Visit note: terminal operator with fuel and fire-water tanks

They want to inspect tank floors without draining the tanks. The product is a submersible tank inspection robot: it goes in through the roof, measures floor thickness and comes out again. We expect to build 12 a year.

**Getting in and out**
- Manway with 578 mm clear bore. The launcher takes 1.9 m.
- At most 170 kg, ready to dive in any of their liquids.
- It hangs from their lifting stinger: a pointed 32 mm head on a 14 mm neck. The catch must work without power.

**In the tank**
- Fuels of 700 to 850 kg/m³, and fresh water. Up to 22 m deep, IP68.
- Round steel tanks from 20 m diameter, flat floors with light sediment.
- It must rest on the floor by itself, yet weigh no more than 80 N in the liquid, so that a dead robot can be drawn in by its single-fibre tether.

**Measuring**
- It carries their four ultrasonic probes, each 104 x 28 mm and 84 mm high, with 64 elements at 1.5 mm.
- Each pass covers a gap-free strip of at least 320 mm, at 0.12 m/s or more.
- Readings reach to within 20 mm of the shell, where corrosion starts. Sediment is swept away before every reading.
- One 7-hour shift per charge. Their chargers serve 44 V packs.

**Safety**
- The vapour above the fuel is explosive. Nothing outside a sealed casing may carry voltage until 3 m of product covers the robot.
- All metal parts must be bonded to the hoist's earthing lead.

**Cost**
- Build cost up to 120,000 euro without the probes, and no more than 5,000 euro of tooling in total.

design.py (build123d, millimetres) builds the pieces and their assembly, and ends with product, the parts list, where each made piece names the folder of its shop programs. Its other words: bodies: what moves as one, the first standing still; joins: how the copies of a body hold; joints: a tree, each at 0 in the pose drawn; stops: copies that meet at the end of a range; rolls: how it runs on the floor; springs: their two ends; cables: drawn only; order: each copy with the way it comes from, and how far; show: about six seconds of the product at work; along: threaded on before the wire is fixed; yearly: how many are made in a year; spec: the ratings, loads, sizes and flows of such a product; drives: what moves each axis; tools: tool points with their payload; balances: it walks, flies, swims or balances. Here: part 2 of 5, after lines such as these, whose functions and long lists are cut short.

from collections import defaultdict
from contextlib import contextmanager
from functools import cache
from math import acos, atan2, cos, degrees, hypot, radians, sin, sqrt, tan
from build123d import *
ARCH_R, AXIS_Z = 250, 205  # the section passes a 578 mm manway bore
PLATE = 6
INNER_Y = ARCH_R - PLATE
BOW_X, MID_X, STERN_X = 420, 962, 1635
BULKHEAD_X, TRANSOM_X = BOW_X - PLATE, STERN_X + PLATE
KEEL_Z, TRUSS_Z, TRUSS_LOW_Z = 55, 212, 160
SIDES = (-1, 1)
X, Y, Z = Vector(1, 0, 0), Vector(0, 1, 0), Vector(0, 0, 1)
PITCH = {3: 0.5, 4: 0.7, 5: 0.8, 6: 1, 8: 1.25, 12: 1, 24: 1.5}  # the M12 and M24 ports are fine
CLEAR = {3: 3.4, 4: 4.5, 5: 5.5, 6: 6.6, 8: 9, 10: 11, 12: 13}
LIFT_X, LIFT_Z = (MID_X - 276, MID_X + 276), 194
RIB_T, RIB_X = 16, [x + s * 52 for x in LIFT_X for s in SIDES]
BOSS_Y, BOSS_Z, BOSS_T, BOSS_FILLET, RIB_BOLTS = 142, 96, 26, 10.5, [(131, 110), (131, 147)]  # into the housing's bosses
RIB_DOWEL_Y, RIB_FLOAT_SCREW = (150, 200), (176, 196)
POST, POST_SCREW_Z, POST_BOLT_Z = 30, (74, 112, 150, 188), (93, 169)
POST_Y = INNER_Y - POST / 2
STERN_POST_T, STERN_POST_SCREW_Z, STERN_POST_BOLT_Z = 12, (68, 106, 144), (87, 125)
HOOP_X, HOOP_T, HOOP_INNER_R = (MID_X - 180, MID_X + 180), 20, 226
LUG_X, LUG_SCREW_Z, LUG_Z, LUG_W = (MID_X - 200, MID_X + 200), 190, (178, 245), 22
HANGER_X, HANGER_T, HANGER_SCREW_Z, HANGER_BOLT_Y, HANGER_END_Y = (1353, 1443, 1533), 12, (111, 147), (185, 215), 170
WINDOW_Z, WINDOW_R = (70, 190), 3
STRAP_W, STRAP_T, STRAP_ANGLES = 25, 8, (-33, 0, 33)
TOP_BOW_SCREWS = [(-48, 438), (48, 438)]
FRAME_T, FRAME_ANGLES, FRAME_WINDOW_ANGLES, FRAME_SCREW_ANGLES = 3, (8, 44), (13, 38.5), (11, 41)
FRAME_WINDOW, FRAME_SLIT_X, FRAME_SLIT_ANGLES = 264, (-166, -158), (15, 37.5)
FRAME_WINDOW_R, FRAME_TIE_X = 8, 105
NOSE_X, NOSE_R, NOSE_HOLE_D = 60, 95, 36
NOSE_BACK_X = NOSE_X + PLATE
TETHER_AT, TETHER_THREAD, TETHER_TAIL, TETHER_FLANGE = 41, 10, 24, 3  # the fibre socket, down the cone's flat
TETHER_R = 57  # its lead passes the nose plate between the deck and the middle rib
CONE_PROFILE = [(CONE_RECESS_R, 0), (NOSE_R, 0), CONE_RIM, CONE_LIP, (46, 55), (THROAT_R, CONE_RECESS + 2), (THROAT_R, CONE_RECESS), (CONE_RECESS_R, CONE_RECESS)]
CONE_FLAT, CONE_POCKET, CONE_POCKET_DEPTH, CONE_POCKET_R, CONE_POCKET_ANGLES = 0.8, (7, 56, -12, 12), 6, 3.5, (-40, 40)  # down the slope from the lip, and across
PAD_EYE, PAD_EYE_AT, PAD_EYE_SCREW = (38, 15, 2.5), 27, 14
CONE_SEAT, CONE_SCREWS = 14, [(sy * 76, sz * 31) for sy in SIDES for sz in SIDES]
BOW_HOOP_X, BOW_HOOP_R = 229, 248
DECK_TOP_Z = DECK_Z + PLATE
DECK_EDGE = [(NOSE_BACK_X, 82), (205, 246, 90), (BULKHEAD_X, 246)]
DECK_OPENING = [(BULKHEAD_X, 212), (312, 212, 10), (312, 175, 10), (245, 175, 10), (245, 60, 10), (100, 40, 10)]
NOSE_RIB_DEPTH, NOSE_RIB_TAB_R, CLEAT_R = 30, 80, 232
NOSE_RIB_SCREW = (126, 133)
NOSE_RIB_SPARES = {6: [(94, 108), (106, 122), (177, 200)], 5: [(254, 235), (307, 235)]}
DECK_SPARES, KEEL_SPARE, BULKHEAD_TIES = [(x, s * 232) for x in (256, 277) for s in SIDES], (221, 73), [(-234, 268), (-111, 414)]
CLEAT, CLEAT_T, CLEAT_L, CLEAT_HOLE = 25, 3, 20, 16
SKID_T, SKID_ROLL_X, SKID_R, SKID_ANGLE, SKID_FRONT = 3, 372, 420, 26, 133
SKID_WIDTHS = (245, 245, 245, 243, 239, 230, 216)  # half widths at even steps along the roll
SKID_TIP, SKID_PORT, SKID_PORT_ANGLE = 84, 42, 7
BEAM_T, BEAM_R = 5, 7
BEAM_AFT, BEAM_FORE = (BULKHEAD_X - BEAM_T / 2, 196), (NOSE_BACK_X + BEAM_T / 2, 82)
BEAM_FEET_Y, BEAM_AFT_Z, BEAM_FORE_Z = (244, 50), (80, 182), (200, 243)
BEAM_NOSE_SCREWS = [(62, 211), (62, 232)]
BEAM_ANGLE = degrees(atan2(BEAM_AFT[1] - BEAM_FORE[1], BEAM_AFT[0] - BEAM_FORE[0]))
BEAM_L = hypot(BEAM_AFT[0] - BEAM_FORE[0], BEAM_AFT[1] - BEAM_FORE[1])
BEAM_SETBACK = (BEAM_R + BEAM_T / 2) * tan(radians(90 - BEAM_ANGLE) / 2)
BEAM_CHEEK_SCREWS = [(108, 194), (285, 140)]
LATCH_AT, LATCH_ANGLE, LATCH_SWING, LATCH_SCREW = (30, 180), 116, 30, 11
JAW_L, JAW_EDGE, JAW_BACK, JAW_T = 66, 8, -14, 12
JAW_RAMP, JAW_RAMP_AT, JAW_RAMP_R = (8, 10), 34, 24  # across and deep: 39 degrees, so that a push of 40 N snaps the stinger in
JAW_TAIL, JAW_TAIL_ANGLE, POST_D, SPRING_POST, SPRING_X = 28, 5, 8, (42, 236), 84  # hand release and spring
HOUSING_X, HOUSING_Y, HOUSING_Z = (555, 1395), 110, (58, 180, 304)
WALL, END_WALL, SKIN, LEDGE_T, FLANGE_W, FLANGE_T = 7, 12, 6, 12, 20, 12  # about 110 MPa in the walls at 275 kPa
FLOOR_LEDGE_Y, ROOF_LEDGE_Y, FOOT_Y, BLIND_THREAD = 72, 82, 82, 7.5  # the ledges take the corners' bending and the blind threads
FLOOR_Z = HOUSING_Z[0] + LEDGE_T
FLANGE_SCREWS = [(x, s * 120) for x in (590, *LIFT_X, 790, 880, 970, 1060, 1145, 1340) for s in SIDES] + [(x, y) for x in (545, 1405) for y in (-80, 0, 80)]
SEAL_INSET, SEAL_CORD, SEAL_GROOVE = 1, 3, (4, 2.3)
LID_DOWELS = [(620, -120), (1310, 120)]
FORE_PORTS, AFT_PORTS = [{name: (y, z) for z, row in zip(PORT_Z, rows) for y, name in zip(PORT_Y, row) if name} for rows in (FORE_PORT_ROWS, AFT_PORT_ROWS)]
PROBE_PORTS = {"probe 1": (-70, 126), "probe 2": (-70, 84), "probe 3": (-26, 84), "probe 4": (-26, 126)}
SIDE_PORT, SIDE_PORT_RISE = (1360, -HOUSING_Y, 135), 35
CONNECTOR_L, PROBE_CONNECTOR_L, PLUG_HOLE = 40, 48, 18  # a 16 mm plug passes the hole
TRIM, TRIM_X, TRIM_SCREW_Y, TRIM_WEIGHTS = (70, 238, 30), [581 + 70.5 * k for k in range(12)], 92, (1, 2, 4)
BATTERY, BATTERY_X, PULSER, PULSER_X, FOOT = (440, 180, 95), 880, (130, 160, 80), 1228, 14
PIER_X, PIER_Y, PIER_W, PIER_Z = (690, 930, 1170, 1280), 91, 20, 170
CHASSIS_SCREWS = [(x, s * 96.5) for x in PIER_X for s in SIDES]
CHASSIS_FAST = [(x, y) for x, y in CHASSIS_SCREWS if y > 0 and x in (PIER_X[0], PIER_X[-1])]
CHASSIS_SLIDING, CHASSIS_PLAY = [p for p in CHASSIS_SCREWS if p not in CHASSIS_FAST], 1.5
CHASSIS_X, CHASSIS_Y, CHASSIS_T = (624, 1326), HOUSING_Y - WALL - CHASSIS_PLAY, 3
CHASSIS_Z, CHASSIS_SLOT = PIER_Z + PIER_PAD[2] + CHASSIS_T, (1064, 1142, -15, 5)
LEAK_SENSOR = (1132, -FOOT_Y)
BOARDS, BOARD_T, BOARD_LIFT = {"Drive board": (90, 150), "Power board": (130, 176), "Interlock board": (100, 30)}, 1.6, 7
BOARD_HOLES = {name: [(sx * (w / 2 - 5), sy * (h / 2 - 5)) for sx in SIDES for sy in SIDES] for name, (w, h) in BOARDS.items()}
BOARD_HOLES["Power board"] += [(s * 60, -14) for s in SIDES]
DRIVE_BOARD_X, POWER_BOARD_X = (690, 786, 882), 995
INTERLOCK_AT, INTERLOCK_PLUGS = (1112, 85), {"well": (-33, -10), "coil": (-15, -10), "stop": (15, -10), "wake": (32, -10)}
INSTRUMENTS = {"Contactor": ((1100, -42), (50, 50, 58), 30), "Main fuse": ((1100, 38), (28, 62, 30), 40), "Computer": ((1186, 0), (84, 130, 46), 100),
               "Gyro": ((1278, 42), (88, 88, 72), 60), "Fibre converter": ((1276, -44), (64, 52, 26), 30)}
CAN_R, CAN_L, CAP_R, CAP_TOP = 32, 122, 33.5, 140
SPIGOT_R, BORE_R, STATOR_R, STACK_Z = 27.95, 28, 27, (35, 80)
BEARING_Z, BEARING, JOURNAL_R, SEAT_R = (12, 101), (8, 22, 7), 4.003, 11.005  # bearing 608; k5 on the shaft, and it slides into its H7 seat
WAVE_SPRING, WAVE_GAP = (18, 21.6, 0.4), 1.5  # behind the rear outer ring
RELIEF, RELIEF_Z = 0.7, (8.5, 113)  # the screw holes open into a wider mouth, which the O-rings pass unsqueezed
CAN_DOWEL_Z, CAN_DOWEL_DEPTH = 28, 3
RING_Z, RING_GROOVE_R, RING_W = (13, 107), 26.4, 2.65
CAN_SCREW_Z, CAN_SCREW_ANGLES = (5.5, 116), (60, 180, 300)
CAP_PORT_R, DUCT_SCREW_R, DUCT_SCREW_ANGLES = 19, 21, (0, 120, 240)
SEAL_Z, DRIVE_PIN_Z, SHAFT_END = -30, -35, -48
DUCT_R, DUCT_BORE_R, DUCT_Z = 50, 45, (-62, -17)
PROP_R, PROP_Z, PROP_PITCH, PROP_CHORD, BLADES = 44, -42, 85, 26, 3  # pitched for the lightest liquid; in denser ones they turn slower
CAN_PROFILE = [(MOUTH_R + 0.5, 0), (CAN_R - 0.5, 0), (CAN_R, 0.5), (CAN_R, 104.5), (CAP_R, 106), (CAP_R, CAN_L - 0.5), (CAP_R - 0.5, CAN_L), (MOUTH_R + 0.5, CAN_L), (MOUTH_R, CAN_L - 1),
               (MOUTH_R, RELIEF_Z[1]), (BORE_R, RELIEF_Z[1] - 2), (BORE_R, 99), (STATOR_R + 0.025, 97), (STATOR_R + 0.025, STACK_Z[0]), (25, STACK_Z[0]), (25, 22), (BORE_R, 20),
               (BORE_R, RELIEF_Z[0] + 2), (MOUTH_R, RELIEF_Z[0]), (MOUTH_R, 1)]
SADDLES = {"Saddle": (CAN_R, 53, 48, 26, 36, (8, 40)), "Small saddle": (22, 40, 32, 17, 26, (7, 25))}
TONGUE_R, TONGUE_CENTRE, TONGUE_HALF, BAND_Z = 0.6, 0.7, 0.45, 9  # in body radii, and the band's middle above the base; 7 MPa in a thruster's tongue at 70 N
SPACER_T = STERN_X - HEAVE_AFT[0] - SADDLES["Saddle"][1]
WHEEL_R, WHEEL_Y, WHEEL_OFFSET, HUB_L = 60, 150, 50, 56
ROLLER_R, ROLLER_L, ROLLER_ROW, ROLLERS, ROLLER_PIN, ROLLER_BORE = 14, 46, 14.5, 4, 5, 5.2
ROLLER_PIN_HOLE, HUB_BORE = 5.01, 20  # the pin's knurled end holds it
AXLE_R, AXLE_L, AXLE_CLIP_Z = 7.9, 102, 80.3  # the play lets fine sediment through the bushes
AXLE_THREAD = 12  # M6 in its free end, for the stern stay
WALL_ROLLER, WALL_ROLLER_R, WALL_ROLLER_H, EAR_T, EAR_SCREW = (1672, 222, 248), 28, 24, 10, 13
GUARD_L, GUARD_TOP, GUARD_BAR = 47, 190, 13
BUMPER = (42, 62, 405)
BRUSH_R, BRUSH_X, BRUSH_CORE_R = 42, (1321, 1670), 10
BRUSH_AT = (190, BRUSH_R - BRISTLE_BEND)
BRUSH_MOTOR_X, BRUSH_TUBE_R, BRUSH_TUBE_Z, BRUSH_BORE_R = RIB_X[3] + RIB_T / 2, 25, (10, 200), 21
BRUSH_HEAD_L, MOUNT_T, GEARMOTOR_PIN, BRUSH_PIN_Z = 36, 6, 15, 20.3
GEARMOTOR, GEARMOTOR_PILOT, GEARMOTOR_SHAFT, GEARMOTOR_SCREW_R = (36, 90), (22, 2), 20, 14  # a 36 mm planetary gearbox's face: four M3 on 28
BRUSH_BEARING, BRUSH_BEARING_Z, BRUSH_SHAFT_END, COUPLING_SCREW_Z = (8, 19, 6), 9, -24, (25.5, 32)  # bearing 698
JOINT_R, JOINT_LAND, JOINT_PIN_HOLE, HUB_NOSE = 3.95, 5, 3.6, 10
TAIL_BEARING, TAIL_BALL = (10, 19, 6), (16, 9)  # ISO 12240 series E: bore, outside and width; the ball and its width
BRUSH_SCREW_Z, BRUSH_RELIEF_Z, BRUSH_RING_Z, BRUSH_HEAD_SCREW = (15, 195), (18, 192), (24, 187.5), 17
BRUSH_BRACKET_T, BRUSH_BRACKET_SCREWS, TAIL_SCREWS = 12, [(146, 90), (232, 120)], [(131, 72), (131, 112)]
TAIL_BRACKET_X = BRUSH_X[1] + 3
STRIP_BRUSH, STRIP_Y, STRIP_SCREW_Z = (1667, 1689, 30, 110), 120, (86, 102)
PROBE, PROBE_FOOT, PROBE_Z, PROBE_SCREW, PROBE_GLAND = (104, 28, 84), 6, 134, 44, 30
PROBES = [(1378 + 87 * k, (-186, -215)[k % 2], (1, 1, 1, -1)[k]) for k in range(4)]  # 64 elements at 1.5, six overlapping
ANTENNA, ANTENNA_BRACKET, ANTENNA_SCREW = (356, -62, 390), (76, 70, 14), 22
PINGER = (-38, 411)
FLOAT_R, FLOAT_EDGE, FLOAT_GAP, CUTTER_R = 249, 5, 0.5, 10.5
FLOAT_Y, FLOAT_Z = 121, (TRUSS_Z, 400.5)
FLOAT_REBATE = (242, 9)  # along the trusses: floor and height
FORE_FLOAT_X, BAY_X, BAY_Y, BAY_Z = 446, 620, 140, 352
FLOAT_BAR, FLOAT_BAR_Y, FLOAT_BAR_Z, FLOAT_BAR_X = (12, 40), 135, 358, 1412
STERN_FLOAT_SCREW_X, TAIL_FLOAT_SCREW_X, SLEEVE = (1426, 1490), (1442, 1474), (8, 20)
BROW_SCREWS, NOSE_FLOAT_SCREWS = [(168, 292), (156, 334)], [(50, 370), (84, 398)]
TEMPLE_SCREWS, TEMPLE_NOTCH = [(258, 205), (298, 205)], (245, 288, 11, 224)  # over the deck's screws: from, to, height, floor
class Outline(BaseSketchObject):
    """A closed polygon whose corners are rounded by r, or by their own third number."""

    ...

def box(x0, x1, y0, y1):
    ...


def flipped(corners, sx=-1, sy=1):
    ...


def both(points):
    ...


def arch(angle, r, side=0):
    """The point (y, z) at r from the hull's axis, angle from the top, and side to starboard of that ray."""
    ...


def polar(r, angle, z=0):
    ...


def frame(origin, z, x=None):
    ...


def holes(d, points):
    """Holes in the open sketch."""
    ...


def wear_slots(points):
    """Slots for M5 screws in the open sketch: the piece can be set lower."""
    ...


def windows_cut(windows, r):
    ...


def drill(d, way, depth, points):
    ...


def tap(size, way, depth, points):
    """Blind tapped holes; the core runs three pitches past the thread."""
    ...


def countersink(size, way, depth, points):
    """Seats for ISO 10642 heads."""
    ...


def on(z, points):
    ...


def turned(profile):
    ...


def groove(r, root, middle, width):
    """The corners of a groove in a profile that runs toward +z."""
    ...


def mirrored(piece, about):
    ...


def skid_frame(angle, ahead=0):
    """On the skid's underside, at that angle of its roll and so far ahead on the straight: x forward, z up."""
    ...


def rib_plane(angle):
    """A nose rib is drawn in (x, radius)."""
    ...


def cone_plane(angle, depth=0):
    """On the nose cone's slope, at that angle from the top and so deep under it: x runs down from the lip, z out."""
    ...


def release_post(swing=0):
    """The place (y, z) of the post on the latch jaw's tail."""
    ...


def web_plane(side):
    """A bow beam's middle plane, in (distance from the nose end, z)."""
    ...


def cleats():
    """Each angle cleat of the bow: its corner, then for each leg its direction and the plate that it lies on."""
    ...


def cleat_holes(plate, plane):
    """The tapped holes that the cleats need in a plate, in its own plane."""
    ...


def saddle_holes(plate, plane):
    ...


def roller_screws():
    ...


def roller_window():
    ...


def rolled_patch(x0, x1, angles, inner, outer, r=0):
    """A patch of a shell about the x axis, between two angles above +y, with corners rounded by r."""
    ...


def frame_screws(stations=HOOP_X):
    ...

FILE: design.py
def make_panel_frame():
    half, shell = (HOOP_X[1] - HOOP_X[0] + HOOP_T) / 2, (ARCH_R - 1, ARCH_R + FRAME_T + 1)
    with BuildPart() as part:
        add(rolled_patch(-half, half, FRAME_ANGLES, ARCH_R, ARCH_R + FRAME_T))
        add(rolled_patch(-FRAME_WINDOW / 2, FRAME_WINDOW / 2, FRAME_WINDOW_ANGLES, *shell, FRAME_WINDOW_R), mode=Mode.SUBTRACT)
        for s in SIDES:
            add(rolled_patch(*sorted(s * x for x in FRAME_SLIT_X), FRAME_SLIT_ANGLES, *shell), mode=Mode.SUBTRACT)
        for point, way in frame_screws([*HOOP_X, MID_X - FRAME_TIE_X, MID_X + FRAME_TIE_X]):
            drill(CLEAR[4], -way, FRAME_T + 1, [point + way / 2])
    return part.part


def make_camera_plate():
    with BuildPart() as part:
        with BuildSketch():
            Outline([(-62, 446), (-118, 410), (-132, 362), (-72, 306), (-20, 326), (10, 400), (62, 426), (62, 446)], 6)
            Outline([(-44, 384), (-14, 384), (-4, 424), (-44, 420)], 6, Mode.SUBTRACT)
            holes(5, TOP_BOW_SCREWS)
            holes(CLEAR[5], saddle_holes("Camera plate", Plane.YZ))
        extrude(amount=PLATE)
    return part.part


def make_float_bar():
    with BuildPart() as part:
        with Locations((FLOAT_BAR_X, 0, 0)):
            Box(STERN_X - FLOAT_BAR_X, *FLOAT_BAR, align=(Align.MIN, Align.MIN, Align.CENTER))
        tap(5, -X, 12, [(STERN_X, FLOAT_BAR[0] / 2, s * 11) for s in SIDES])
        drill(5, Y, FLOAT_BAR[0], [(x, 0, 0) for x in STERN_FLOAT_SCREW_X + TAIL_FLOAT_SCREW_X])
    return part.part


def make_spacer():
    _, _, length, _, width, screws = SADDLES["Saddle"]
    with BuildPart() as part:
        Box(SPACER_T, width - 4, length, align=(Align.MIN, Align.CENTER, Align.MIN))
        drill(CLEAR[5], X, SPACER_T, [(0, 0, z) for z in screws])
    return part.part


def make_guard():
    with BuildPart() as part:
        with BuildSketch():
            Outline([(0, KEEL_Z), (GUARD_L, KEEL_Z, 4), (GUARD_L, GUARD_TOP, 42), (0, GUARD_TOP)])
            Outline([(GUARD_BAR, KEEL_Z + 15), (GUARD_L - 12, KEEL_Z + 15), (GUARD_L - 12, 136), (GUARD_BAR, 136)], 3, Mode.SUBTRACT)
            Outline([(GUARD_BAR, 146), (GUARD_L - 12, 146), (GUARD_BAR + 12, GUARD_TOP - 20), (GUARD_BAR, GUARD_TOP - 14)], 3, Mode.SUBTRACT)
        extrude(amount=STERN_POST_T / 2, both=True)
        drill(CLEAR[5], -X, GUARD_L, [(GUARD_L, z, 0) for z in STERN_POST_BOLT_Z])
        drill(9, -X, 13, [(GUARD_L, z, 0) for z in STERN_POST_BOLT_Z])
    return part.part


def make_bumper():
    length, half, low = BUMPER
    with BuildPart() as part:
        with BuildSketch(Plane.XZ):
            Outline([(0, low), (length, low, 3), (length, low + 18, 8), (6, AXIS_Z + ARCH_R + 2), (0, AXIS_Z + ARCH_R + 2)])
        extrude(amount=half, both=True)
        with BuildSketch(Plane.YZ):
            with Locations((0, AXIS_Z)):
                Circle(ARCH_R)
        extrude(amount=length, mode=Mode.INTERSECT)
        drill(6, X, 14, [(0, *p) for p in TOP_BOW_SCREWS])
    return part.part


def make_roller_ear():
    reach = WALL_ROLLER[0] - TRANSOM_X
    with BuildPart() as part:
        with BuildSketch():
            Outline([(-reach, -21), (-10, -21, 10), (22, 0, 13), (-10, 21, 10), (-reach, 21)])
            holes(8.2, [(0, 0)])
        extrude(amount=EAR_T / 2, both=True)
        tap(5, X, 11, [(-reach, s * EAR_SCREW, 0) for s in SIDES])
    return part.part


def make_roller_plate():
    with BuildPart() as part:
        with BuildSketch():
            Outline([(184, 208), (244, 208), (244, 262), (232, 288), (184, 288)], 5)
            Outline(roller_window(), WINDOW_R, Mode.SUBTRACT)
            holes(CLEAR[5], roller_screws())
        extrude(amount=PLATE / 2, both=True)
    return part.part


# ================================================================ Bow
def make_nose_plate():
    y, z = LATCH_AT
    with BuildPart() as part:
        with BuildSketch():
            with Locations((0, AXIS_Z)):
                Circle(NOSE_R)
            for angle in STRAP_ANGLES:
                Outline([arch(angle, r, side) for side, r in box(-3.1, 3.1, NOSE_RIB_TAB_R, NOSE_R + 1)], mode=Mode.SUBTRACT)
            holes(NOSE_HOLE_D, [(0, AXIS_Z)])
            holes(CLEAR[8], [LATCH_AT])
            holes(PLUG_HOLE, [(0, AXIS_Z + TETHER_R)])
            SlotArc(Edge.make_three_point_arc(*[release_post(a) for a in (0.5, LATCH_SWING / 2, LATCH_SWING + 1)]), POST_D + 0.6, mode=Mode.SUBTRACT)
            holes(6, both(BEAM_NOSE_SCREWS))
            holes(5, cleat_holes("Nose plate", Plane.YZ) + [(u, AXIS_Z + v) for u, v in CONE_SCREWS] + [SPRING_POST])
        extrude(amount=PLATE)
        countersink(4, Z, PLATE, [(y + s * LATCH_SCREW, z, 0) for s in SIDES])
    return part.part


def make_nose_cone():
    """The funnel leads the lifting stinger in; the latch jaw bears on the shoulder behind it."""
    with BuildPart() as part:
        add(turned(CONE_PROFILE))
        drill(CLEAR[5], Z, CONE_SEAT, on(0, CONE_SCREWS))
        drill(10, Z, 40, on(CONE_SEAT, CONE_SCREWS))
        flat = cone_plane(0, CONE_FLAT)
        split(bisect_by=flat, keep=Keep.BOTTOM)
        drill(12, -flat.z_dir, TETHER_TAIL, [flat.from_local_coords((TETHER_AT, 0))])
        for angle in CONE_POCKET_ANGLES:
            floor = cone_plane(angle, CONE_POCKET_DEPTH)
            with BuildSketch(floor):
                Outline(box(*CONE_POCKET), CONE_POCKET_R)
            extrude(amount=CONE_POCKET_DEPTH + 1, mode=Mode.SUBTRACT)
            tap(4, -floor.z_dir, 7, [floor.from_local_coords((PAD_EYE_AT + s * PAD_EYE_SCREW, 0)) for s in SIDES])
    return part.part


def make_latch_jaw():
    """A spring keeps it shut. The stinger pushes it aside by the ramp and hangs on its flat back; the actuator, or a finger on the tail's post, lets go."""
    tail = [(*tuple(polar(JAW_TAIL + 6.5, JAW_TAIL_ANGLE - LATCH_ANGLE) + polar(6.5 * s, JAW_TAIL_ANGLE - LATCH_ANGLE + 90))[:2], 6) for s in SIDES]
    wide, deep = JAW_RAMP
    with BuildPart() as part:
        with BuildSketch():
            Outline([(-11, 11, 10), (-11, -10, 8), *tail, (2, JAW_BACK, 6), (JAW_L, JAW_BACK, 10), (JAW_L, JAW_EDGE, 7), (18, JAW_EDGE, 10), (10, 11, 6)])
            holes(8, [(0, 0)])
            holes(5, [polar(JAW_TAIL, JAW_TAIL_ANGLE - LATCH_ANGLE)])
        extrude(amount=JAW_T)
        with Locations((JAW_RAMP_AT, JAW_EDGE - wide + JAW_RAMP_R)):
            Cone(JAW_RAMP_R, JAW_RAMP_R - wide * JAW_T / deep, JAW_T, align=(Align.CENTER, Align.CENTER, Align.MIN), mode=Mode.SUBTRACT)
        drill(4, -Y, 11, [(0, 11, JAW_T / 2)])
    return part.part


def make_nose_rib():
    inner, half = ARCH_R - NOSE_RIB_DEPTH, ARCH_R - NOSE_RIB_DEPTH / 2
    with BuildPart() as part:
        with BuildSketch():
            Outline([(BULKHEAD_X, ARCH_R), (211, ARCH_R, 35), (NOSE_BACK_X, NOSE_R), (NOSE_X + 0.5, NOSE_R), (NOSE_X + 0.5, NOSE_RIB_TAB_R + 0.2), (NOSE_BACK_X, NOSE_RIB_TAB_R + 0.2), (NOSE_BACK_X, 68),
                     (84, 68, 6), (220, inner - 4, 12), (240, inner, 12), (BULKHEAD_X, inner)])
            Outline(box(BOW_HOOP_X - 0.1, BOW_HOOP_X + PLATE + 0.1, 200, half), mode=Mode.SUBTRACT)
            holes(5, cleat_holes("Nose rib", rib_plane(0)))
            holes(CLEAR[5], [NOSE_RIB_SCREW])
            for size, points in NOSE_RIB_SPARES.items():
                holes(size, points)
        extrude(amount=PLATE)
    return part.part


def make_bow_hoop():
    with BuildPart() as part:
        with BuildSketch():
            with Locations((0, AXIS_Z)):
                Circle(BOW_HOOP_R)
            Outline(box(-ARCH_R, ARCH_R, -ARCH_R, DECK_TOP_Z), mode=Mode.SUBTRACT)
            Outline(box(-122, 84, AXIS_Z, 348), 15, Mode.SUBTRACT)
            Outline([(166, 264), (204, 264), (198, 304), (178, 330), (166, 330)], 5, Mode.SUBTRACT)
            for angle in STRAP_ANGLES:
                Outline([arch(angle, r, side) for side, r in box(-3.1, 3.1, ARCH_R - NOSE_RIB_DEPTH / 2, ARCH_R)], mode=Mode.SUBTRACT)
            holes(5, cleat_holes("Bow hoop", Plane.YZ))
            holes(CLEAR[5], saddle_holes("Bow hoop", Plane.YZ) + [PINGER])
        extrude(amount=PLATE)
        countersink(5, -Z, PLATE, on(PLATE, flipped(BROW_SCREWS) + both(NOSE_FLOAT_SCREWS)))
    return part.part


def make_deck():
    half = DECK_EDGE + DECK_OPENING
    with BuildPart() as part:
        with BuildSketch():
            Outline(half + flipped(half, 1, -1)[::-1])
            holes(5, cleat_holes("Deck", Plane.XY) + DECK_SPARES)
            holes(CLEAR[5], saddle_holes("Deck", Plane.XY))
        extrude(amount=PLATE)
        countersink(5, Z, PLATE, on(0, flipped(TEMPLE_SCREWS, 1, -1)))
    return part.part


def make_keel():
    aft, fore = (skid_frame(SKID_ANGLE, ahead).origin for ahead in (0, 60))
    with BuildPart() as part:
        with BuildSketch():
            Outline([(NOSE_BACK_X, 110), (232, 62, 4), (232, 76), (aft.X, aft.Z), (fore.X, fore.Z), (NOSE_BACK_X, 138)])
            holes(5, cleat_holes("Keel", Plane.XZ))
            holes(6, [KEEL_SPARE])
        extrude(amount=PLATE)
    return part.part


def skid_tail():
    """The flat end of the skid, notched for the axle nuts and the Doppler log. It widens to the bulkhead's corners and leads them past a manway's lip."""
    x, half = BULKHEAD_X, SKID_WIDTHS[0]
    return [(SKID_ROLL_X, SKID_PORT), (x, SKID_PORT), (x, WHEEL_Y - 16), (x - 24, WHEEL_Y - 16, 5), (x - 24, WHEEL_Y + 16, 5), (x, WHEEL_Y + 16), (x, ARCH_R + 0.3), (SKID_ROLL_X, half)]


def skid_nose():
    return [(0, SKID_WIDTHS[-1]), (40, 182, 150), (SKID_FRONT, SKID_TIP)]


def make_skid():
    steps = len(SKID_WIDTHS) - 1
    with BuildPart() as part:
        for k, half in enumerate(SKID_WIDTHS):
            place = skid_frame(SKID_ANGLE * k / steps)
            with BuildSketch(Plane(origin=place.origin, x_dir=Y, z_dir=-place.x_dir)):
                Rectangle(2 * half, SKID_T, align=(Align.CENTER, Align.MIN))
        loft()
        with BuildSketch(Plane.YZ.offset(SKID_ROLL_X)):
            Outline(box(-SKID_PORT, SKID_PORT, KEEL_Z - 2, KEEL_Z + SKID_T + 2))
        revolve(axis=Axis((SKID_ROLL_X, 0, KEEL_Z + SKID_R), Y), revolution_arc=SKID_PORT_ANGLE, mode=Mode.SUBTRACT)
        with BuildSketch(Plane.XY.offset(KEEL_Z)):
            for s in SIDES:
                Outline(flipped(skid_tail(), 1, s))
        extrude(amount=SKID_T)
        with BuildSketch(skid_frame(SKID_ANGLE)):
            Outline(skid_nose() + flipped(skid_nose(), 1, -1)[::-1])
        extrude(amount=SKID_T)
        for corner, a, first, b, second in cleats():
            if first == "Skid":
                drill(CLEAR[5], -b, SKID_T, [corner + a * CLEAT_HOLE])
            if second == "Skid":
                drill(CLEAR[5], -a, SKID_T, [corner + b * CLEAT_HOLE])
    return part.part


def beam_web():
    """The web between its two bends, and its windows."""
    start, end = BEAM_SETBACK, BEAM_L - BEAM_SETBACK
    (f0, f1), (a0, a1) = BEAM_FORE_Z, BEAM_AFT_Z
    edge = [(start, f0), (30, f0, 20), (310, a0 + 20, 30), (end - 20, a0, 10), (end, a0), (end, a1), (end - 20, a1, 10), (310, a1 - 16, 30), (30, f1, 20), (start, f1)]
    low, high = (lambda u: f0 + (u - 30) * (a0 + 20 - f0) / 280 + 10), (lambda u: f1 + (u - 30) * (a1 - 16 - f1) / 280 - 10)
    windows = [[(u - 19, a(u - 19)), (u + 19, a(u + 19)), (u, b(u))] for u, a, b in [(46, low, high), (76, high, low), (140, high, low), (170, low, high), (200, high, low), (230, low, high), (258, high, low)]]
    return edge, windows


def make_starboard_beam():
    """With the other beam it carries the whole robot from the nose."""
    edge, windows = beam_web()
    web = web_plane(1)
    with BuildPart() as part:
        with BuildSketch(web):
            Outline(edge)
            windows_cut(windows, WINDOW_R)
            holes(CLEAR[5], BEAM_CHEEK_SCREWS)
        extrude(amount=BEAM_T / 2, both=True)
        for corner, toward, foot, (z0, z1) in [(BEAM_AFT, -1, BEAM_FEET_Y[0], BEAM_AFT_Z), (BEAM_FORE, 1, BEAM_FEET_Y[1], BEAM_FORE_Z)]:
            start = Vector(*corner, z0) + web.x_dir * toward * BEAM_SETBACK
            centre = Vector(corner[0] + toward * (BEAM_R + BEAM_T / 2), corner[1] - toward * BEAM_SETBACK, 0)
            with BuildSketch(Plane(origin=start, x_dir=web.z_dir, z_dir=web.z_dir.cross(Z))):
                Rectangle(BEAM_T, z1 - z0, align=(Align.CENTER, Align.MIN))
            revolve(axis=Axis(centre, Z), revolution_arc=90 - BEAM_ANGLE)
            with BuildSketch(Plane.YZ.offset(corner[0])):
                Outline(box(centre.Y, foot, z0, z1))
            extrude(amount=BEAM_T / 2, both=True)
        drill(CLEAR[8], -X, BEAM_T, [(BULKHEAD_X, POST_Y, z) for z in POST_BOLT_Z])
        drill(CLEAR[6], X, BEAM_T, [(NOSE_BACK_X, *p) for p in BEAM_NOSE_SCREWS])
    return part.part


def make_port_beam():
    return mirrored(make_starboard_beam(), Plane.XZ)


def cleat_section():
    return [(0, 0), (CLEAT, 0), (CLEAT, CLEAT_T), (CLEAT_T, CLEAT_T), (CLEAT_T, CLEAT), (0, CLEAT)]


def make_cleat():
    with BuildPart() as part:
        with BuildSketch():
            Outline(cleat_section())
        extrude(amount=CLEAT_L / 2, both=True)
        drill(CLEAR[5], Y, CLEAT_T, [(CLEAT_HOLE, 0, 0)])
        drill(CLEAR[5], X, CLEAT_T, [(0, CLEAT_HOLE, 0)])
    return part.part


def make_antenna_bracket():
    length, width, height = ANTENNA_BRACKET
    end = BULKHEAD_X - ANTENNA[0]
    with BuildPart() as part:
        with Locations((end, 0, 0)):
            Box(length, width, height, align=(Align.MAX, Align.CENTER, Align.MAX))
        drill(PLUG_HOLE, -Z, height, [(0, 0, 0)])
        drill(CLEAR[5], -Z, height, [(0, s * ANTENNA_SCREW, 0) for s in SIDES])
        tap(5, -X, 12, [(end, s * ANTENNA_SCREW, -height / 2) for s in SIDES])
    return part.part


# ================================================================ Pressure housing
def housing_outline(inset=0, end_inset=None, r=None):
    end = inset if end_inset is None else end_inset
    with BuildSketch() as sketch:
        Outline(box(HOUSING_X[0] + end, HOUSING_X[1] - end, inset - HOUSING_Y, HOUSING_Y - inset), r or 18 - inset)
    return sketch.sketch


def housing_half(height, ledge, end_wall, pad=()):
    """Its rim lies on z = 0 and it hangs below. pad: corners that thicken the port wall."""
    x0, x1, y = HOUSING_X[0] + end_wall, HOUSING_X[1] - end_wall, HOUSING_Y - WALL
    with BuildPart() as part:
        extrude(housing_outline(), amount=-height)
        extrude(housing_outline(-FLANGE_W, r=24), amount=-FLANGE_T)
        with BuildSketch():
            Outline([(x0, -y), *(pad or [(x1, -y)]), (x1, y), (x0, y)], 12)
        extrude(amount=LEDGE_T - height, mode=Mode.SUBTRACT)
        with BuildSketch():
            Outline(box(x0, x1, -ledge, ledge), 12)
        extrude(amount=SKIN - height, mode=Mode.SUBTRACT)
    return part.part


def footing(size, x):
    """The four screws in the feet of a unit on the housing's floor."""
    return [(x + sx * (size[0] + FOOT) / 2, sy * FOOT_Y) for sx in SIDES for sy in SIDES]


def make_housing_tub():
    low, rim, _ = HOUSING_Z
    width, depth = SEAL_GROOVE
    boss = RIB_X[1] - RIB_X[0] - RIB_T
    pad = [(SIDE_PORT[0] - 30, WALL - HOUSING_Y), (SIDE_PORT[0] - 16, END_WALL - HOUSING_Y), (HOUSING_X[1] - END_WALL, END_WALL - HOUSING_Y)]
    with BuildPart() as part:
        add(housing_half(rim - low, FLOOR_LEDGE_Y, END_WALL, pad))
        with BuildSketch(Plane.XY.offset(FLOOR_Z - rim)):
            wall = HOUSING_Y - WALL
            half = [(PIER_W / 2 + 12, wall + 1), (PIER_W / 2 + 12, wall), (PIER_W / 2, wall, BOSS_FILLET), (PIER_W / 2, PIER_Y)]
            for x in PIER_X:
                for s in SIDES:
                    Outline([(x + u, s * v, *r) for u, v, *r in half + flipped(half)[::-1]])
        extrude(amount=PIER_Z - FLOOR_Z)
        with BuildSketch(Plane.XY.offset(-FLANGE_T)):
            for x in LIFT_X:
                for s in SIDES:
                    half = [(boss / 2 + 12, HOUSING_Y - 1), (boss / 2 + 12, HOUSING_Y), (boss / 2, HOUSING_Y, BOSS_FILLET), (boss / 2, BOSS_Y),
                            (boss / 2 - BOSS_T, BOSS_Y), (boss / 2 - BOSS_T, HOUSING_Y, BOSS_FILLET)]
                    Outline([(x + u, s * v, *r) for u, v, *r in half + flipped(half)[::-1]])
        extrude(amount=BOSS_Z - rim + FLANGE_T)
        extrude(housing_outline(SEAL_INSET - width / 2) - housing_outline(SEAL_INSET + width / 2), amount=-depth, mode=Mode.SUBTRACT)
        tap(6, -Z, FLANGE_T, on(0, FLANGE_SCREWS))
        for sx in SIDES:
            tap(8, X * -sx, 16, [(x + sx * boss / 2, s * y, z - rim) for x in LIFT_X for s in SIDES for y, z in RIB_BOLTS])
        tap(5, -Z, BLIND_THREAD, on(FLOOR_Z - rim, [LEAK_SENSOR] + footing(BATTERY, BATTERY_X) + footing(PULSER, PULSER_X)))
        tap(4, -Z, 11, on(PIER_Z - rim, CHASSIS_SCREWS))
        drill(6, -Z, FLANGE_T, on(0, LID_DOWELS))
        drill(12, X, END_WALL, [(HOUSING_X[0], y, z - rim) for y, z in FORE_PORTS.values()])
        drill(12, -X, END_WALL, [(HOUSING_X[1], y, z - rim) for y, z in AFT_PORTS.values()])
        drill(24, -X, END_WALL, [(HOUSING_X[1], y, z - rim) for y, z in PROBE_PORTS.values()])
        drill(12, Y, END_WALL, [Vector(SIDE_PORT) - Z * rim])
    return part.part


def trim_screws(x):
    return [(x, s * TRIM_SCREW_Y) for s in SIDES]


def make_housing_lid():
    height = HOUSING_Z[2] - HOUSING_Z[1]
    with BuildPart() as part:
        add(housing_half(height, ROOF_LEDGE_Y, WALL))
        drill(6.2, -Z, FLANGE_T, on(0, flipped(LID_DOWELS, 1, -1)))
        drill(CLEAR[6], -Z, FLANGE_T, on(0, FLANGE_SCREWS))
        tap(5, Z, BLIND_THREAD, on(-height, [p for x in TRIM_X for p in trim_screws(x)]))
    return part.part


def make_trim_weight():
    with BuildPart() as part:
        Box(*TRIM, align=(Align.CENTER, Align.CENTER, Align.MIN))
        countersink(5, -Z, TRIM[2], on(TRIM[2], trim_screws(0)))
    return part.part


def make_trim_float():
    """Takes a weight's place. It sits over two screw heads, under the top floats."""
    with BuildPart() as part:
        Box(*TRIM, align=(Align.CENTER, Align.CENTER, Align.MIN))
        drill(9, -Z, TRIM[2], on(TRIM[2], trim_screws(0)))
    return part.part


def standoffs(board, x, y):
    return [(x + u, y + v) for u, v in BOARD_HOLES[board]]


BOARD_PLACES = [*[("Drive board", x, 0) for x in DRIVE_BOARD_X], ("Power board", POWER_BOARD_X, 0), ("Interlock board", *INTERLOCK_AT)]


def instrument_screws(name):
    (x, y), _, apart = INSTRUMENTS[name]
    return [(x, y + s * apart / 2) for s in SIDES]


def make_chassis():
    with BuildPart() as part:
        with BuildSketch():
            Outline(box(*CHASSIS_X, -CHASSIS_Y, CHASSIS_Y), 5)
            Outline(box(*CHASSIS_SLOT), 6, Mode.SUBTRACT)
            holes(CLEAR[4], CHASSIS_FAST)
            with Locations(*[(x, CHASSIS_Y * SIDES[y > 0]) for x, y in CHASSIS_SLIDING]):
                SlotCenterToCenter(2 * (CHASSIS_Y - CHASSIS_FAST[0][1] + CHASSIS_PLAY), CLEAR[5], rotation=90, mode=Mode.SUBTRACT)
            holes(4.2, [p for place in BOARD_PLACES for p in standoffs(*place)])
            holes(CLEAR[4], [p for name in INSTRUMENTS for p in instrument_screws(name)])
        extrude(amount=-CHASSIS_T)
    return part.part


def bare_board(name):
    with BuildPart() as part:
        with BuildSketch():
            Rectangle(*BOARDS[name])
            holes(3.2, BOARD_HOLES[name])
        extrude(amount=BOARD_T)
    return part.part


def make_drive_board():
    return bare_board("Drive board")


def make_power_board():
    return bare_board("Power board")


def make_interlock_board():
    return bare_board("Interlock board")


# ================================================================ Thruster
def radial(r, z):
    """The three screws round a tube: each one's place on it, and its way in."""
    return [(polar(r, a, z), -polar(1, a)) for a in CAN_SCREW_ANGLES]


def make_motor_can():
    with BuildPart() as part:
        add(turned(CAN_PROFILE))
        for point, way in radial(CAP_R, CAN_SCREW_Z[0]) + radial(CAP_R, CAN_SCREW_Z[1]):
            drill(CLEAR[3], way, 8, [point])
        drill(4.1, -X, CAN_DOWEL_DEPTH + 1.5, [(CAN_R, 0, CAN_DOWEL_Z)])
    return part.part


COLLAR_R, WAVE_SEAT_Z = SPIGOT_R + RELIEF, BEARING_Z[1] + BEARING[2] + WAVE_GAP

NOSE_PROFILE = [(9, SEAL_Z + 7), (9, SEAL_Z + 0.5), (9.5, SEAL_Z), (13.5, SEAL_Z), (14, SEAL_Z + 0.5), (14, -6), (CAN_R - 0.5, -6), (CAN_R, -5.5), (CAN_R, 0),
                (COLLAR_R, 0), (COLLAR_R, RELIEF_Z[0] - 0.3), (SPIGOT_R, RELIEF_Z[0] + 0.4), *groove(SPIGOT_R, RING_GROOVE_R, RING_Z[0], RING_W),
                (SPIGOT_R, 18), (SPIGOT_R - 1, 19), (11.5, 19), (SEAT_R, 18.5), (SEAT_R, BEARING_Z[0]), (8, BEARING_Z[0]), (8, SEAL_Z + 7)]
CAP_PROFILE = [(0, 112), (8, 112), (8, WAVE_SEAT_Z), (SEAT_R, WAVE_SEAT_Z), (SEAT_R, BEARING_Z[1] + 0.5), (11.5, BEARING_Z[1]), (SPIGOT_R - 1, BEARING_Z[1]), (SPIGOT_R, BEARING_Z[1] + 1),
               *groove(SPIGOT_R, RING_GROOVE_R, RING_Z[1], RING_W), (SPIGOT_R, RELIEF_Z[1] - 0.4), (COLLAR_R, RELIEF_Z[1] + 0.3), (COLLAR_R, CAN_L),
               (CAP_R - 0.5, CAN_L), (CAP_R, CAN_L + 0.5), (CAP_R, CAP_TOP - 1), (CAP_R - 1, CAP_TOP), (0, CAP_TOP)]
SHAFT_PROFILE = [(0, SHAFT_END), (3.5, SHAFT_END), (3.99, SHAFT_END + 1), (3.99, 9), (JOURNAL_R, 11), (JOURNAL_R, 19), (6, 19), (6, 30), (7, 31), (7, STACK_Z[0]), (6, STACK_Z[0]), (6, BEARING_Z[1] - 0.5), (5.5, BEARING_Z[1]),
                 (JOURNAL_R, BEARING_Z[1]), (JOURNAL_R, 108), (3.5, 108.5), (0, 108.5)]


def make_motor_nose():
    """Carries the shaft seal and the front bearing."""
    with BuildPart() as part:
        add(turned(NOSE_PROFILE))
        for point, way in radial(COLLAR_R, CAN_SCREW_Z[0]):
            tap(3, way, 6.5, [point])
        tap(3, Z, 7, [polar(DUCT_SCREW_R, a, -6) for a in DUCT_SCREW_ANGLES])
    return part.part


def make_motor_cap():
    """Carries the rear bearing, and the connector and the oil compensator in either of two ports."""
    with BuildPart() as part:
        add(turned(CAP_PROFILE))
        for point, way in radial(COLLAR_R, CAN_SCREW_Z[1]):
            tap(3, way, 6.5, [point])
        ports = [(0, s * CAP_PORT_R, CAP_TOP) for s in SIDES]
        drill(12 - PITCH[12], -Z, CAP_TOP - BEARING_Z[1], ports)
        drill(12, -Z, 14, ports)
    return part.part


def make_motor_shaft():
    with BuildPart() as part:
        add(turned(SHAFT_PROFILE))
        drill(3, X, 8, [(-4, 0, DRIVE_PIN_Z)])
        tap(4, Z, 7.5, [(0, 0, SHAFT_END)])
    return part.part


def make_duct():
    low, top = DUCT_Z
    with BuildPart() as part:
        add(turned([(DUCT_BORE_R + 1, low), (DUCT_BORE_R + 3, low), (DUCT_R, low + 20, 60), (DUCT_R, top, 1.4), (DUCT_BORE_R + 2, top, 1.4), (DUCT_BORE_R, top - 12, 30), (DUCT_BORE_R, low + 10, 30)]))
        add(turned([(14.3, -6), (CAN_R, -6), (CAN_R, -9, 3), (17, SEAL_Z), (14.3, SEAL_Z)]))
        for angle in CAN_SCREW_ANGLES:
            with BuildSketch(Plane.XZ.rotated((0, 0, angle))):
                Outline([(18, -27), (26, -10), (DUCT_BORE_R + 3, top - 3), (DUCT_BORE_R + 3, -31), (24, -29)])
            extrude(amount=2, both=True)
        drill(CLEAR[3], -Z, 4, [polar(DUCT_SCREW_R, a, -6) for a in DUCT_SCREW_ANGLES])
        drill(6.4, -Z, 22, [polar(DUCT_SCREW_R, a, -10) for a in DUCT_SCREW_ANGLES])
    return part.part


@cache
def make_right_propeller():
    with BuildPart() as blade:
        for r, chord, thick in [(9, 0.6, 4), (20, 0.95, 3.2), (32, 1.1, 2.5), (PROP_R - 1.5, 0.8, 2)]:
            with BuildSketch(Plane.YZ.offset(r)):
                with Locations((0, PROP_Z - 0.5)):
                    SlotOverall(chord * PROP_CHORD, thick, rotation=degrees(atan2(PROP_PITCH, radians(360) * r)))
        loft()
    with BuildPart() as part:
        add(turned([(CLEAR[4] / 2, SHAFT_END), (4.15, SHAFT_END), (4.15, SEAL_Z - 2), (13, SEAL_Z - 2), (12, SHAFT_END - 2, 6), (7, SHAFT_END - 6), (CLEAR[4] / 2, SHAFT_END - 6)]))
        with PolarLocations(0, BLADES):
            add(blade.part)
        with Locations((0, 0, DRIVE_PIN_Z - 1.8)):
            Box(17, 3.3, 6, align=(Align.CENTER, Align.CENTER, Align.MIN), mode=Mode.SUBTRACT)
    return part.part


def make_left_propeller():
    return mirrored(make_right_propeller(), Plane.XZ)


def saddle(name):
    """A seat for a round body, with a tongue that the band clamp takes in. Seat and mounting face stay bare, and bond the body to the frame."""
    r, face, length, tongue, width, screws = SADDLES[name]
    with BuildPart() as part:
        with BuildSketch():
            Outline(box(0.7 * r, face, -width / 2, width / 2))
        extrude(amount=length)
        with BuildSketch(Plane.XY.offset(length)):
            with Locations((TONGUE_CENTRE * r, 0)):
                Circle(TONGUE_R * r)
            Outline(box(r / 2, face, -TONGUE_HALF * r, TONGUE_HALF * r), mode=Mode.INTERSECT)
        extrude(amount=tongue)
        drill(2 * r, Z, length + tongue, [(0, 0, 0)])
        tap(5, -X, face - r - 5, [(face, 0, z) for z in screws])
    return part.part


def make_saddle():
    """Under a thruster it carries a dowel, which takes the thrust and clocks the can."""
    face = SADDLES["Saddle"][1]
    with BuildPart() as part:
        add(saddle("Saddle"))
        drill(4, -X, face, [(face, 0, CAN_DOWEL_Z)])
    return part.part


def make_small_saddle():
    return saddle("Small saddle")


# ================================================================ Wheels and wall rollers
def roller_places():
    """Each roller of a wheel, z along its pin."""
    return [Rot(0, 0, (k + row / 2) * 360 / ROLLERS) * frame((WHEEL_R - ROLLER_R, 0, SIDES[row] * ROLLER_ROW), Y, X) for row in range(2) for k in range(ROLLERS)]


def make_wheel_hub():
    """Of metal, so that it earths the roller pins. Its pockets are milled from the side."""
    with BuildPart() as pocket:
        Box(2 * ROLLER_R + 1.4, 20, ROLLER_L + 0.8)
        fillet(pocket.edges().filter_by(Axis.Y), 4)
    with BuildPart() as part:
        Cylinder(WHEEL_R - 2 * ROLLER_R - 2, HUB_L)
        with Locations(*[(0, 0, s * ROLLER_ROW) for s in SIDES]):
            Cylinder(WHEEL_R - 2.5, 16)
        with Locations(*roller_places()):
            add(pocket.part, mode=Mode.SUBTRACT)
            Cylinder(ROLLER_PIN_HOLE / 2, 76, mode=Mode.SUBTRACT)
        Hole(HUB_BORE / 2)
    return part.part


def roller_section():
    """The barrel follows the wheel's round."""
    end = sqrt(WHEEL_R**2 - (ROLLER_L / 2) ** 2) - WHEEL_R + ROLLER_R
    with BuildSketch() as sketch:
        with BuildLine():
            ThreePointArc((end, -ROLLER_L / 2), (ROLLER_R, 0), (end, ROLLER_L / 2))
            Polyline((end, ROLLER_L / 2), (ROLLER_BORE / 2, ROLLER_L / 2), (ROLLER_BORE / 2, -ROLLER_L / 2), (end, -ROLLER_L / 2))
        make_face()
    return sketch.sketch


def make_wheel_roller():
    section = roller_section()
    with BuildPart() as part:
        with BuildSketch(Plane.XZ):
            add(section)
        revolve(axis=Axis.Z)
    return part.part


BUSH_PROFILE = [(8, -2), (14, -2), (14, 0), (10.01, 0), (10.01, 11.5), (9.5, 12), (8, 12)]
AXLE_PROFILE = [(0, -23), (4.8, -23), (6, -21.8), *groove(6, 4.7, -3.5, 4.15), (6, 0), (13.5, 0), (14, 0.5), (14, 19.7), (AXLE_R, 19.7), *groove(AXLE_R, 6, AXLE_CLIP_Z + 0.7, 1.5), (AXLE_R, AXLE_L - 1), (AXLE_R - 1, AXLE_L), (0, AXLE_L)]
WALL_ROLLER_PROFILE = [(4.05, -WALL_ROLLER_H / 2), (WALL_ROLLER_R, -WALL_ROLLER_H / 2, 5), (WALL_ROLLER_R, WALL_ROLLER_H / 2, 5), (4.05, WALL_ROLLER_H / 2)]
ROLLER_GRIP = WALL_ROLLER_H + 2 * EAR_T + 1
ROLLER_PIN_PROFILE = [(0, -ROLLER_GRIP - 4), (3.5, -ROLLER_GRIP - 4), (3.98, -ROLLER_GRIP - 3.5), *groove(3.98, 3, -ROLLER_GRIP - 0.55, 0.9), (3.98, 0), (7, 0), (7, 2.5), (6.5, 3), (0, 3)]


def make_wheel_bush():
    return turned(BUSH_PROFILE)


def make_axle():
    with BuildPart() as part:
        add(turned(AXLE_PROFILE))
        tap(6, -Z, AXLE_THREAD, [(0, 0, AXLE_L)])
    return part.part


def make_wall_roller():
    return turned(WALL_ROLLER_PROFILE)


def make_roller_pin():
    return turned(ROLLER_PIN_PROFILE)


# ================================================================ Brush drive, along z from the head's face toward the nose
BRUSH_SPIGOT_R, BRUSH_MOUTH_R = BRUSH_BORE_R - 0.05, BRUSH_BORE_R + RELIEF
BRUSH_COLLAR_R, BRUSH_SEAT_R = BRUSH_SPIGOT_R + RELIEF, BRUSH_BEARING[1] / 2 + 0.005
BRUSH_BEARING_END, GEARMOTOR_Z = BRUSH_BEARING_Z + BRUSH_BEARING[2], BRUSH_HEAD_L + MOUNT_T
GEARMOTOR_END = GEARMOTOR_Z + GEARMOTOR[1]
GEARMOTOR_SCREWS = [tuple(polar(GEARMOTOR_SCREW_R, 45 + 90 * k))[:2] for k in range(4)]
BRUSH_TUBE_PROFILE = [(BRUSH_MOUTH_R + 0.5, BRUSH_TUBE_Z[0]), (BRUSH_TUBE_R, BRUSH_TUBE_Z[0]), (BRUSH_TUBE_R, BRUSH_TUBE_Z[1]), (BRUSH_MOUTH_R + 0.5, BRUSH_TUBE_Z[1]), (BRUSH_MOUTH_R, BRUSH_TUBE_Z[1] - 1),
                      (BRUSH_MOUTH_R, BRUSH_RELIEF_Z[1]), (BRUSH_BORE_R, BRUSH_RELIEF_Z[1] - 2), (BRUSH_BORE_R, 181), (16, 181), (16, GEARMOTOR_END + 1), (GEARMOTOR[0] / 2 + 0.3, GEARMOTOR_END + 1),
                      (GEARMOTOR[0] / 2 + 0.3, GEARMOTOR_Z + 0.1), (BRUSH_BORE_R, GEARMOTOR_Z + 0.1), (BRUSH_BORE_R, BRUSH_RELIEF_Z[0] + 2), (BRUSH_MOUTH_R, BRUSH_RELIEF_Z[0]), (BRUSH_MOUTH_R, BRUSH_TUBE_Z[0] + 1)]
BRUSH_HEAD_PROFILE = [(9.5, 0), (BRUSH_TUBE_R - 0.5, 0), (BRUSH_TUBE_R, 0.5), (BRUSH_TUBE_R, BRUSH_TUBE_Z[0]), (BRUSH_COLLAR_R, BRUSH_TUBE_Z[0]), (BRUSH_COLLAR_R, BRUSH_RELIEF_Z[0] - 0.3),
                      (BRUSH_SPIGOT_R, BRUSH_RELIEF_Z[0] + 0.4), *groove(BRUSH_SPIGOT_R, 19.4, BRUSH_RING_Z[0], RING_W), (BRUSH_SPIGOT_R, BRUSH_HEAD_L - 1), (BRUSH_SPIGOT_R - 1, BRUSH_HEAD_L),
                      (BRUSH_SEAT_R + 0.5, BRUSH_HEAD_L), (BRUSH_SEAT_R, BRUSH_HEAD_L - 0.5), (BRUSH_SEAT_R, BRUSH_BEARING_Z), (8, BRUSH_BEARING_Z), (8, 7), (9, 7), (9, 0.5)]
BRUSH_CAP_PROFILE = [(5.5, 182), (BRUSH_SPIGOT_R - 1, 182), (BRUSH_SPIGOT_R, 183), *groove(BRUSH_SPIGOT_R, 19.4, BRUSH_RING_Z[1], RING_W), (BRUSH_SPIGOT_R, BRUSH_RELIEF_Z[1] - 0.4),
                     (BRUSH_COLLAR_R, BRUSH_RELIEF_Z[1] + 0.3), (BRUSH_COLLAR_R, BRUSH_TUBE_Z[1]), (BRUSH_TUBE_R, BRUSH_TUBE_Z[1]), (BRUSH_TUBE_R, 207), (BRUSH_TUBE_R - 1, 208), (6, 208), (6, 194), (5.5, 194)]
MOUNT_PROFILE = [(8, BRUSH_BEARING_END + 0.1), (BRUSH_SEAT_R - 0.3, BRUSH_BEARING_END + 0.1), (BRUSH_SEAT_R - 0.025, BRUSH_BEARING_END + 0.6), (BRUSH_SEAT_R - 0.025, BRUSH_HEAD_L),
                 (BRUSH_BORE_R - 0.3, BRUSH_HEAD_L), (BRUSH_BORE_R - 0.3, GEARMOTOR_Z - 0.5), (BRUSH_BORE_R - 0.8, GEARMOTOR_Z), (GEARMOTOR_PILOT[0] / 2 + 0.02, GEARMOTOR_Z),
                 (GEARMOTOR_PILOT[0] / 2 + 0.02, GEARMOTOR_Z - GEARMOTOR_PILOT[1] - 0.3), (8, GEARMOTOR_Z - GEARMOTOR_PILOT[1] - 0.3)]
BRUSH_SHAFT_PROFILE = [(0, BRUSH_SHAFT_END), (3.5, BRUSH_SHAFT_END), (JOINT_R, BRUSH_SHAFT_END + 1), (JOINT_R, -11), (3.99, -10),
                       (3.99, BRUSH_BEARING_Z - 1.5), (JOURNAL_R, BRUSH_BEARING_Z - 0.5), (JOURNAL_R, BRUSH_BEARING_END),
                       (5.2, BRUSH_BEARING_END), (5.2, BRUSH_BEARING_END + 1), (7.5, BRUSH_BEARING_END + 2), (7.5, BRUSH_HEAD_L + 2), (4.5, BRUSH_HEAD_L + 2), (4, BRUSH_HEAD_L + 1.5),
                       (4, GEARMOTOR_Z - GEARMOTOR_SHAFT - 3.5), (0, GEARMOTOR_Z - GEARMOTOR_SHAFT - 3.5)]
BRUSH_HUB_PROFILE = [(5, -HUB_NOSE), (12.5, -HUB_NOSE), (13, 0.5 - HUB_NOSE), (13, 0), (BRUSH_CORE_R + 0.01, 0), (BRUSH_CORE_R + 0.01, 29), (BRUSH_CORE_R - 0.5, 30),
                     (4, 30), (4, -(JOINT_LAND + HUB_NOSE) / 2)]
HUB_RELIEF = (9, 30, (JOINT_LAND - HUB_NOSE) / 2)  # behind the land: bore, from, to
JOINT_X = BRUSH_X[0] - HUB_NOSE / 2
BRUSH_TAIL_PROFILE = [(0, -17), (4.5, -17), (4.97, -16.5), (4.97, -1.3), (13, -1.3), (13, 0), (BRUSH_CORE_R + 0.01, 0), (BRUSH_CORE_R + 0.01, 29), (BRUSH_CORE_R - 0.5, 30), (0, 30)]


def make_brush_tube():
    with BuildPart() as part:
        add(turned(BRUSH_TUBE_PROFILE))
        for z in BRUSH_SCREW_Z:
            for point, way in radial(BRUSH_TUBE_R, z):
                drill(CLEAR[3], way, 5, [point])
    return part.part


def make_brush_head():
    with BuildPart() as part:
        add(turned(BRUSH_HEAD_PROFILE))
        for point, way in radial(BRUSH_COLLAR_R, BRUSH_SCREW_Z[0]):
            tap(3, way, 6.5, [point])
        tap(4, Z, 9, [polar(BRUSH_HEAD_SCREW, a) for a in DUCT_SCREW_ANGLES])
        drill(3, -Z, 9, [(0, s * GEARMOTOR_PIN, BRUSH_HEAD_L) for s in SIDES])
    return part.part


def make_brush_cap():
    with BuildPart() as part:
        add(turned(BRUSH_CAP_PROFILE))
        for point, way in radial(BRUSH_COLLAR_R, BRUSH_SCREW_Z[1]):
            tap(3, way, 6.5, [point])
    return part.part


def make_motor_mount():
    """Centres the gearbox on the head's bearing seat; its sleeve keeps the bearing in, and has holes for the set screws."""
    with BuildPart() as part:
        add(turned(MOUNT_PROFILE))
        countersink(3, Z, MOUNT_T, on(BRUSH_HEAD_L, GEARMOTOR_SCREWS))
        drill(3.1, Z, MOUNT_T, [(0, s * GEARMOTOR_PIN, BRUSH_HEAD_L) for s in SIDES])
        drill(5, -X, 4, [(BRUSH_SEAT_R, 0, z) for z in COUPLING_SCREW_Z])
    return part.part


def make_brush_shaft():
    """Runs in the head's own bearing, just behind the seal. Its socket takes the gearbox's shaft."""
    with BuildPart() as part:
        add(turned(BRUSH_SHAFT_PROFILE))
        drill(3, Y, 8, [(0, -4, BRUSH_MOTOR_X - JOINT_X)])
        drill(4, -X, 7.5, [(7.5, 0, z) for z in COUPLING_SCREW_Z])
    return part.part


def make_brush_hub():
    """It rocks on a short land of its bore, and the shaft's pin drives it with play."""
    with BuildPart() as part:
        add(turned(BRUSH_HUB_PROFILE))
        bore, end, land = HUB_RELIEF
        drill(bore, -Z, end - land, [(0, 0, end)])
        drill(JOINT_PIN_HOLE, -X, 26, [(13, 0, -HUB_NOSE / 2)])
        drill(4, Y, 26, [(0, -13, BRUSH_PIN_Z)])
    return part.part


def make_brush_tail():
    return turned(BRUSH_TAIL_PROFILE)


BRUSH_MOTOR = frame((BRUSH_MOTOR_X, *BRUSH_AT), -X, Y)


def make_brush_bracket():
    y, z = BRUSH_AT
    with BuildPart() as part:
        with BuildSketch():
            Outline([(136, 78, 6), (y - 26, z - 26, 16), (y + 27, z - 26, 20), (242, 100, 10), (242, 135, 6), (218, 135, 6), (206, 105, 6), (136, 105, 6)])
            holes(12, [BRUSH_AT])
            wear_slots(BRUSH_BRACKET_SCREWS)
        extrude(amount=BRUSH_BRACKET_T)
        countersink(4, -Z, BRUSH_BRACKET_T, [(*tuple((BRUSH_MOTOR * Pos(polar(BRUSH_HEAD_SCREW, a))).position)[1:], BRUSH_BRACKET_T) for a in DUCT_SCREW_ANGLES])
    return part.part


def make_tail_bracket():
    y, z = BRUSH_AT
    with BuildPart() as part:
        with BuildSketch():
            Outline([(120, 60, 6), (y + 4, z - 22, 16), (y + 24, z + 6, 16), (142, 128, 8), (120, 128, 6)])
            holes(TAIL_BEARING[1], [BRUSH_AT])
            wear_slots(TAIL_SCREWS)
        extrude(amount=BRUSH_BRACKET_T)
        tap(4, X, 9, [(STRIP_Y, z, BRUSH_BRACKET_T / 2) for z in STRIP_SCREW_Z])
    return part.part


def make_tail_spacer():
    """Sets the tail bearing back, so that the brush reaches past the stern plate, to 30 mm from the wall."""
    (y, low), (_, high) = TAIL_SCREWS
    with BuildPart() as part:
        with Locations((TRANSOM_X, y, (low + high) / 2)):
            Box(TAIL_BRACKET_X - TRANSOM_X, 20, 60, align=(Align.MIN, Align.CENTER, Align.CENTER))
        drill(CLEAR[5], X, TAIL_BRACKET_X - TRANSOM_X, [(TRANSOM_X, *p) for p in TAIL_SCREWS])
    return part.part


def make_probe_carrier():
    with BuildPart() as part:
        with BuildSketch():
            Outline(box(PROBES[0][0] - PROBE[0] / 2, PROBES[-1][0] + PROBE[0] / 2 - 1, -231, -170), 4)
            holes(CLEAR[5], [(x + s * PROBE_SCREW, y) for x, y, _ in PROBES for s in SIDES])
            for x, y, way in PROBES:  # open to the nearer edge: the leads are laid in, and their plugs pass nothing
                with Locations((x + way * PROBE_GLAND, y + (10 if y == PROBES[0][1] else -10))):
                    SlotCenterToCenter(20, 11, rotation=90, mode=Mode.SUBTRACT)
            holes(5, [(x, -y) for x in HANGER_X for y in HANGER_BOLT_Y])
        extrude(amount=PLATE)
    return part.part


# ================================================================ Floats
def hull_float(corners, inner, r=FLOAT_R):
    """A starboard float: its outline in (x, z), from the flat y = inner out to the hull's round, with soft edges."""
    with BuildPart() as part:
        with BuildSketch(Plane.XZ.offset(-inner)):
            Outline(corners)
        extrude(amount=inner - r - 1)
        with Locations(frame((0, 0, AXIS_Z), X, -Y)):
            Cylinder(r, 4000, mode=Mode.INTERSECT)
        fillet(max(part.faces().filter_by(GeomType.CYLINDER), key=lambda f: f.area).edges(), FLOAT_EDGE)
    return part.part


def recess(corners, floor):
    with BuildPart() as part:
        with BuildSketch(Plane.XZ.offset(-floor)):
            Outline(corners)
        extrude(amount=floor - ARCH_R - 10)
    return part.part


def rebate():
    """The step in a side float's lower edge."""
    floor, height = FLOAT_REBATE
    return recess(box(BOW_X, STERN_X, FLOAT_Z[0] - 1, FLOAT_Z[0] + height), floor)


def make_starboard_fore_float():
    """The bay at its front holds a heave thruster."""
    low, top = FLOAT_Z
    end = HOOP_X[0] - HOOP_T / 2 - FLOAT_GAP
    with BuildPart() as part:
        add(hull_float([(BAY_X, low, 0), (end, low, 0), (end, top, 0), (BAY_X, top, 0)], FLOAT_Y))
        with BuildSketch(Plane.XZ.offset(-FLOAT_Y)):
            Outline([(FORE_FLOAT_X, low + 40, 12), (490, low + 40, CUTTER_R), (490, low), (BAY_X + 20, low), (BAY_X + 20, BAY_Z + 20), (BAY_X, BAY_Z + 20), (BAY_X, BAY_Z, CUTTER_R), (FORE_FLOAT_X, BAY_Z, 12)])
        extrude(amount=FLOAT_Y - BAY_Y)
        add(recess(box(end - 36, end + 20, low - 20, LUG_Z[1] + 2)[:3] + [(end - 36, LUG_Z[1] + 2, CUTTER_R)], INNER_Y - LUG_W - 3), mode=Mode.SUBTRACT)
        add(rebate(), mode=Mode.SUBTRACT)
        drill(8.2, Z, 16, [(RIB_X[1], y, low) for y in RIB_DOWEL_Y])
    return part.part


def make_port_fore_float():
    return mirrored(make_starboard_fore_float(), Plane.XZ)
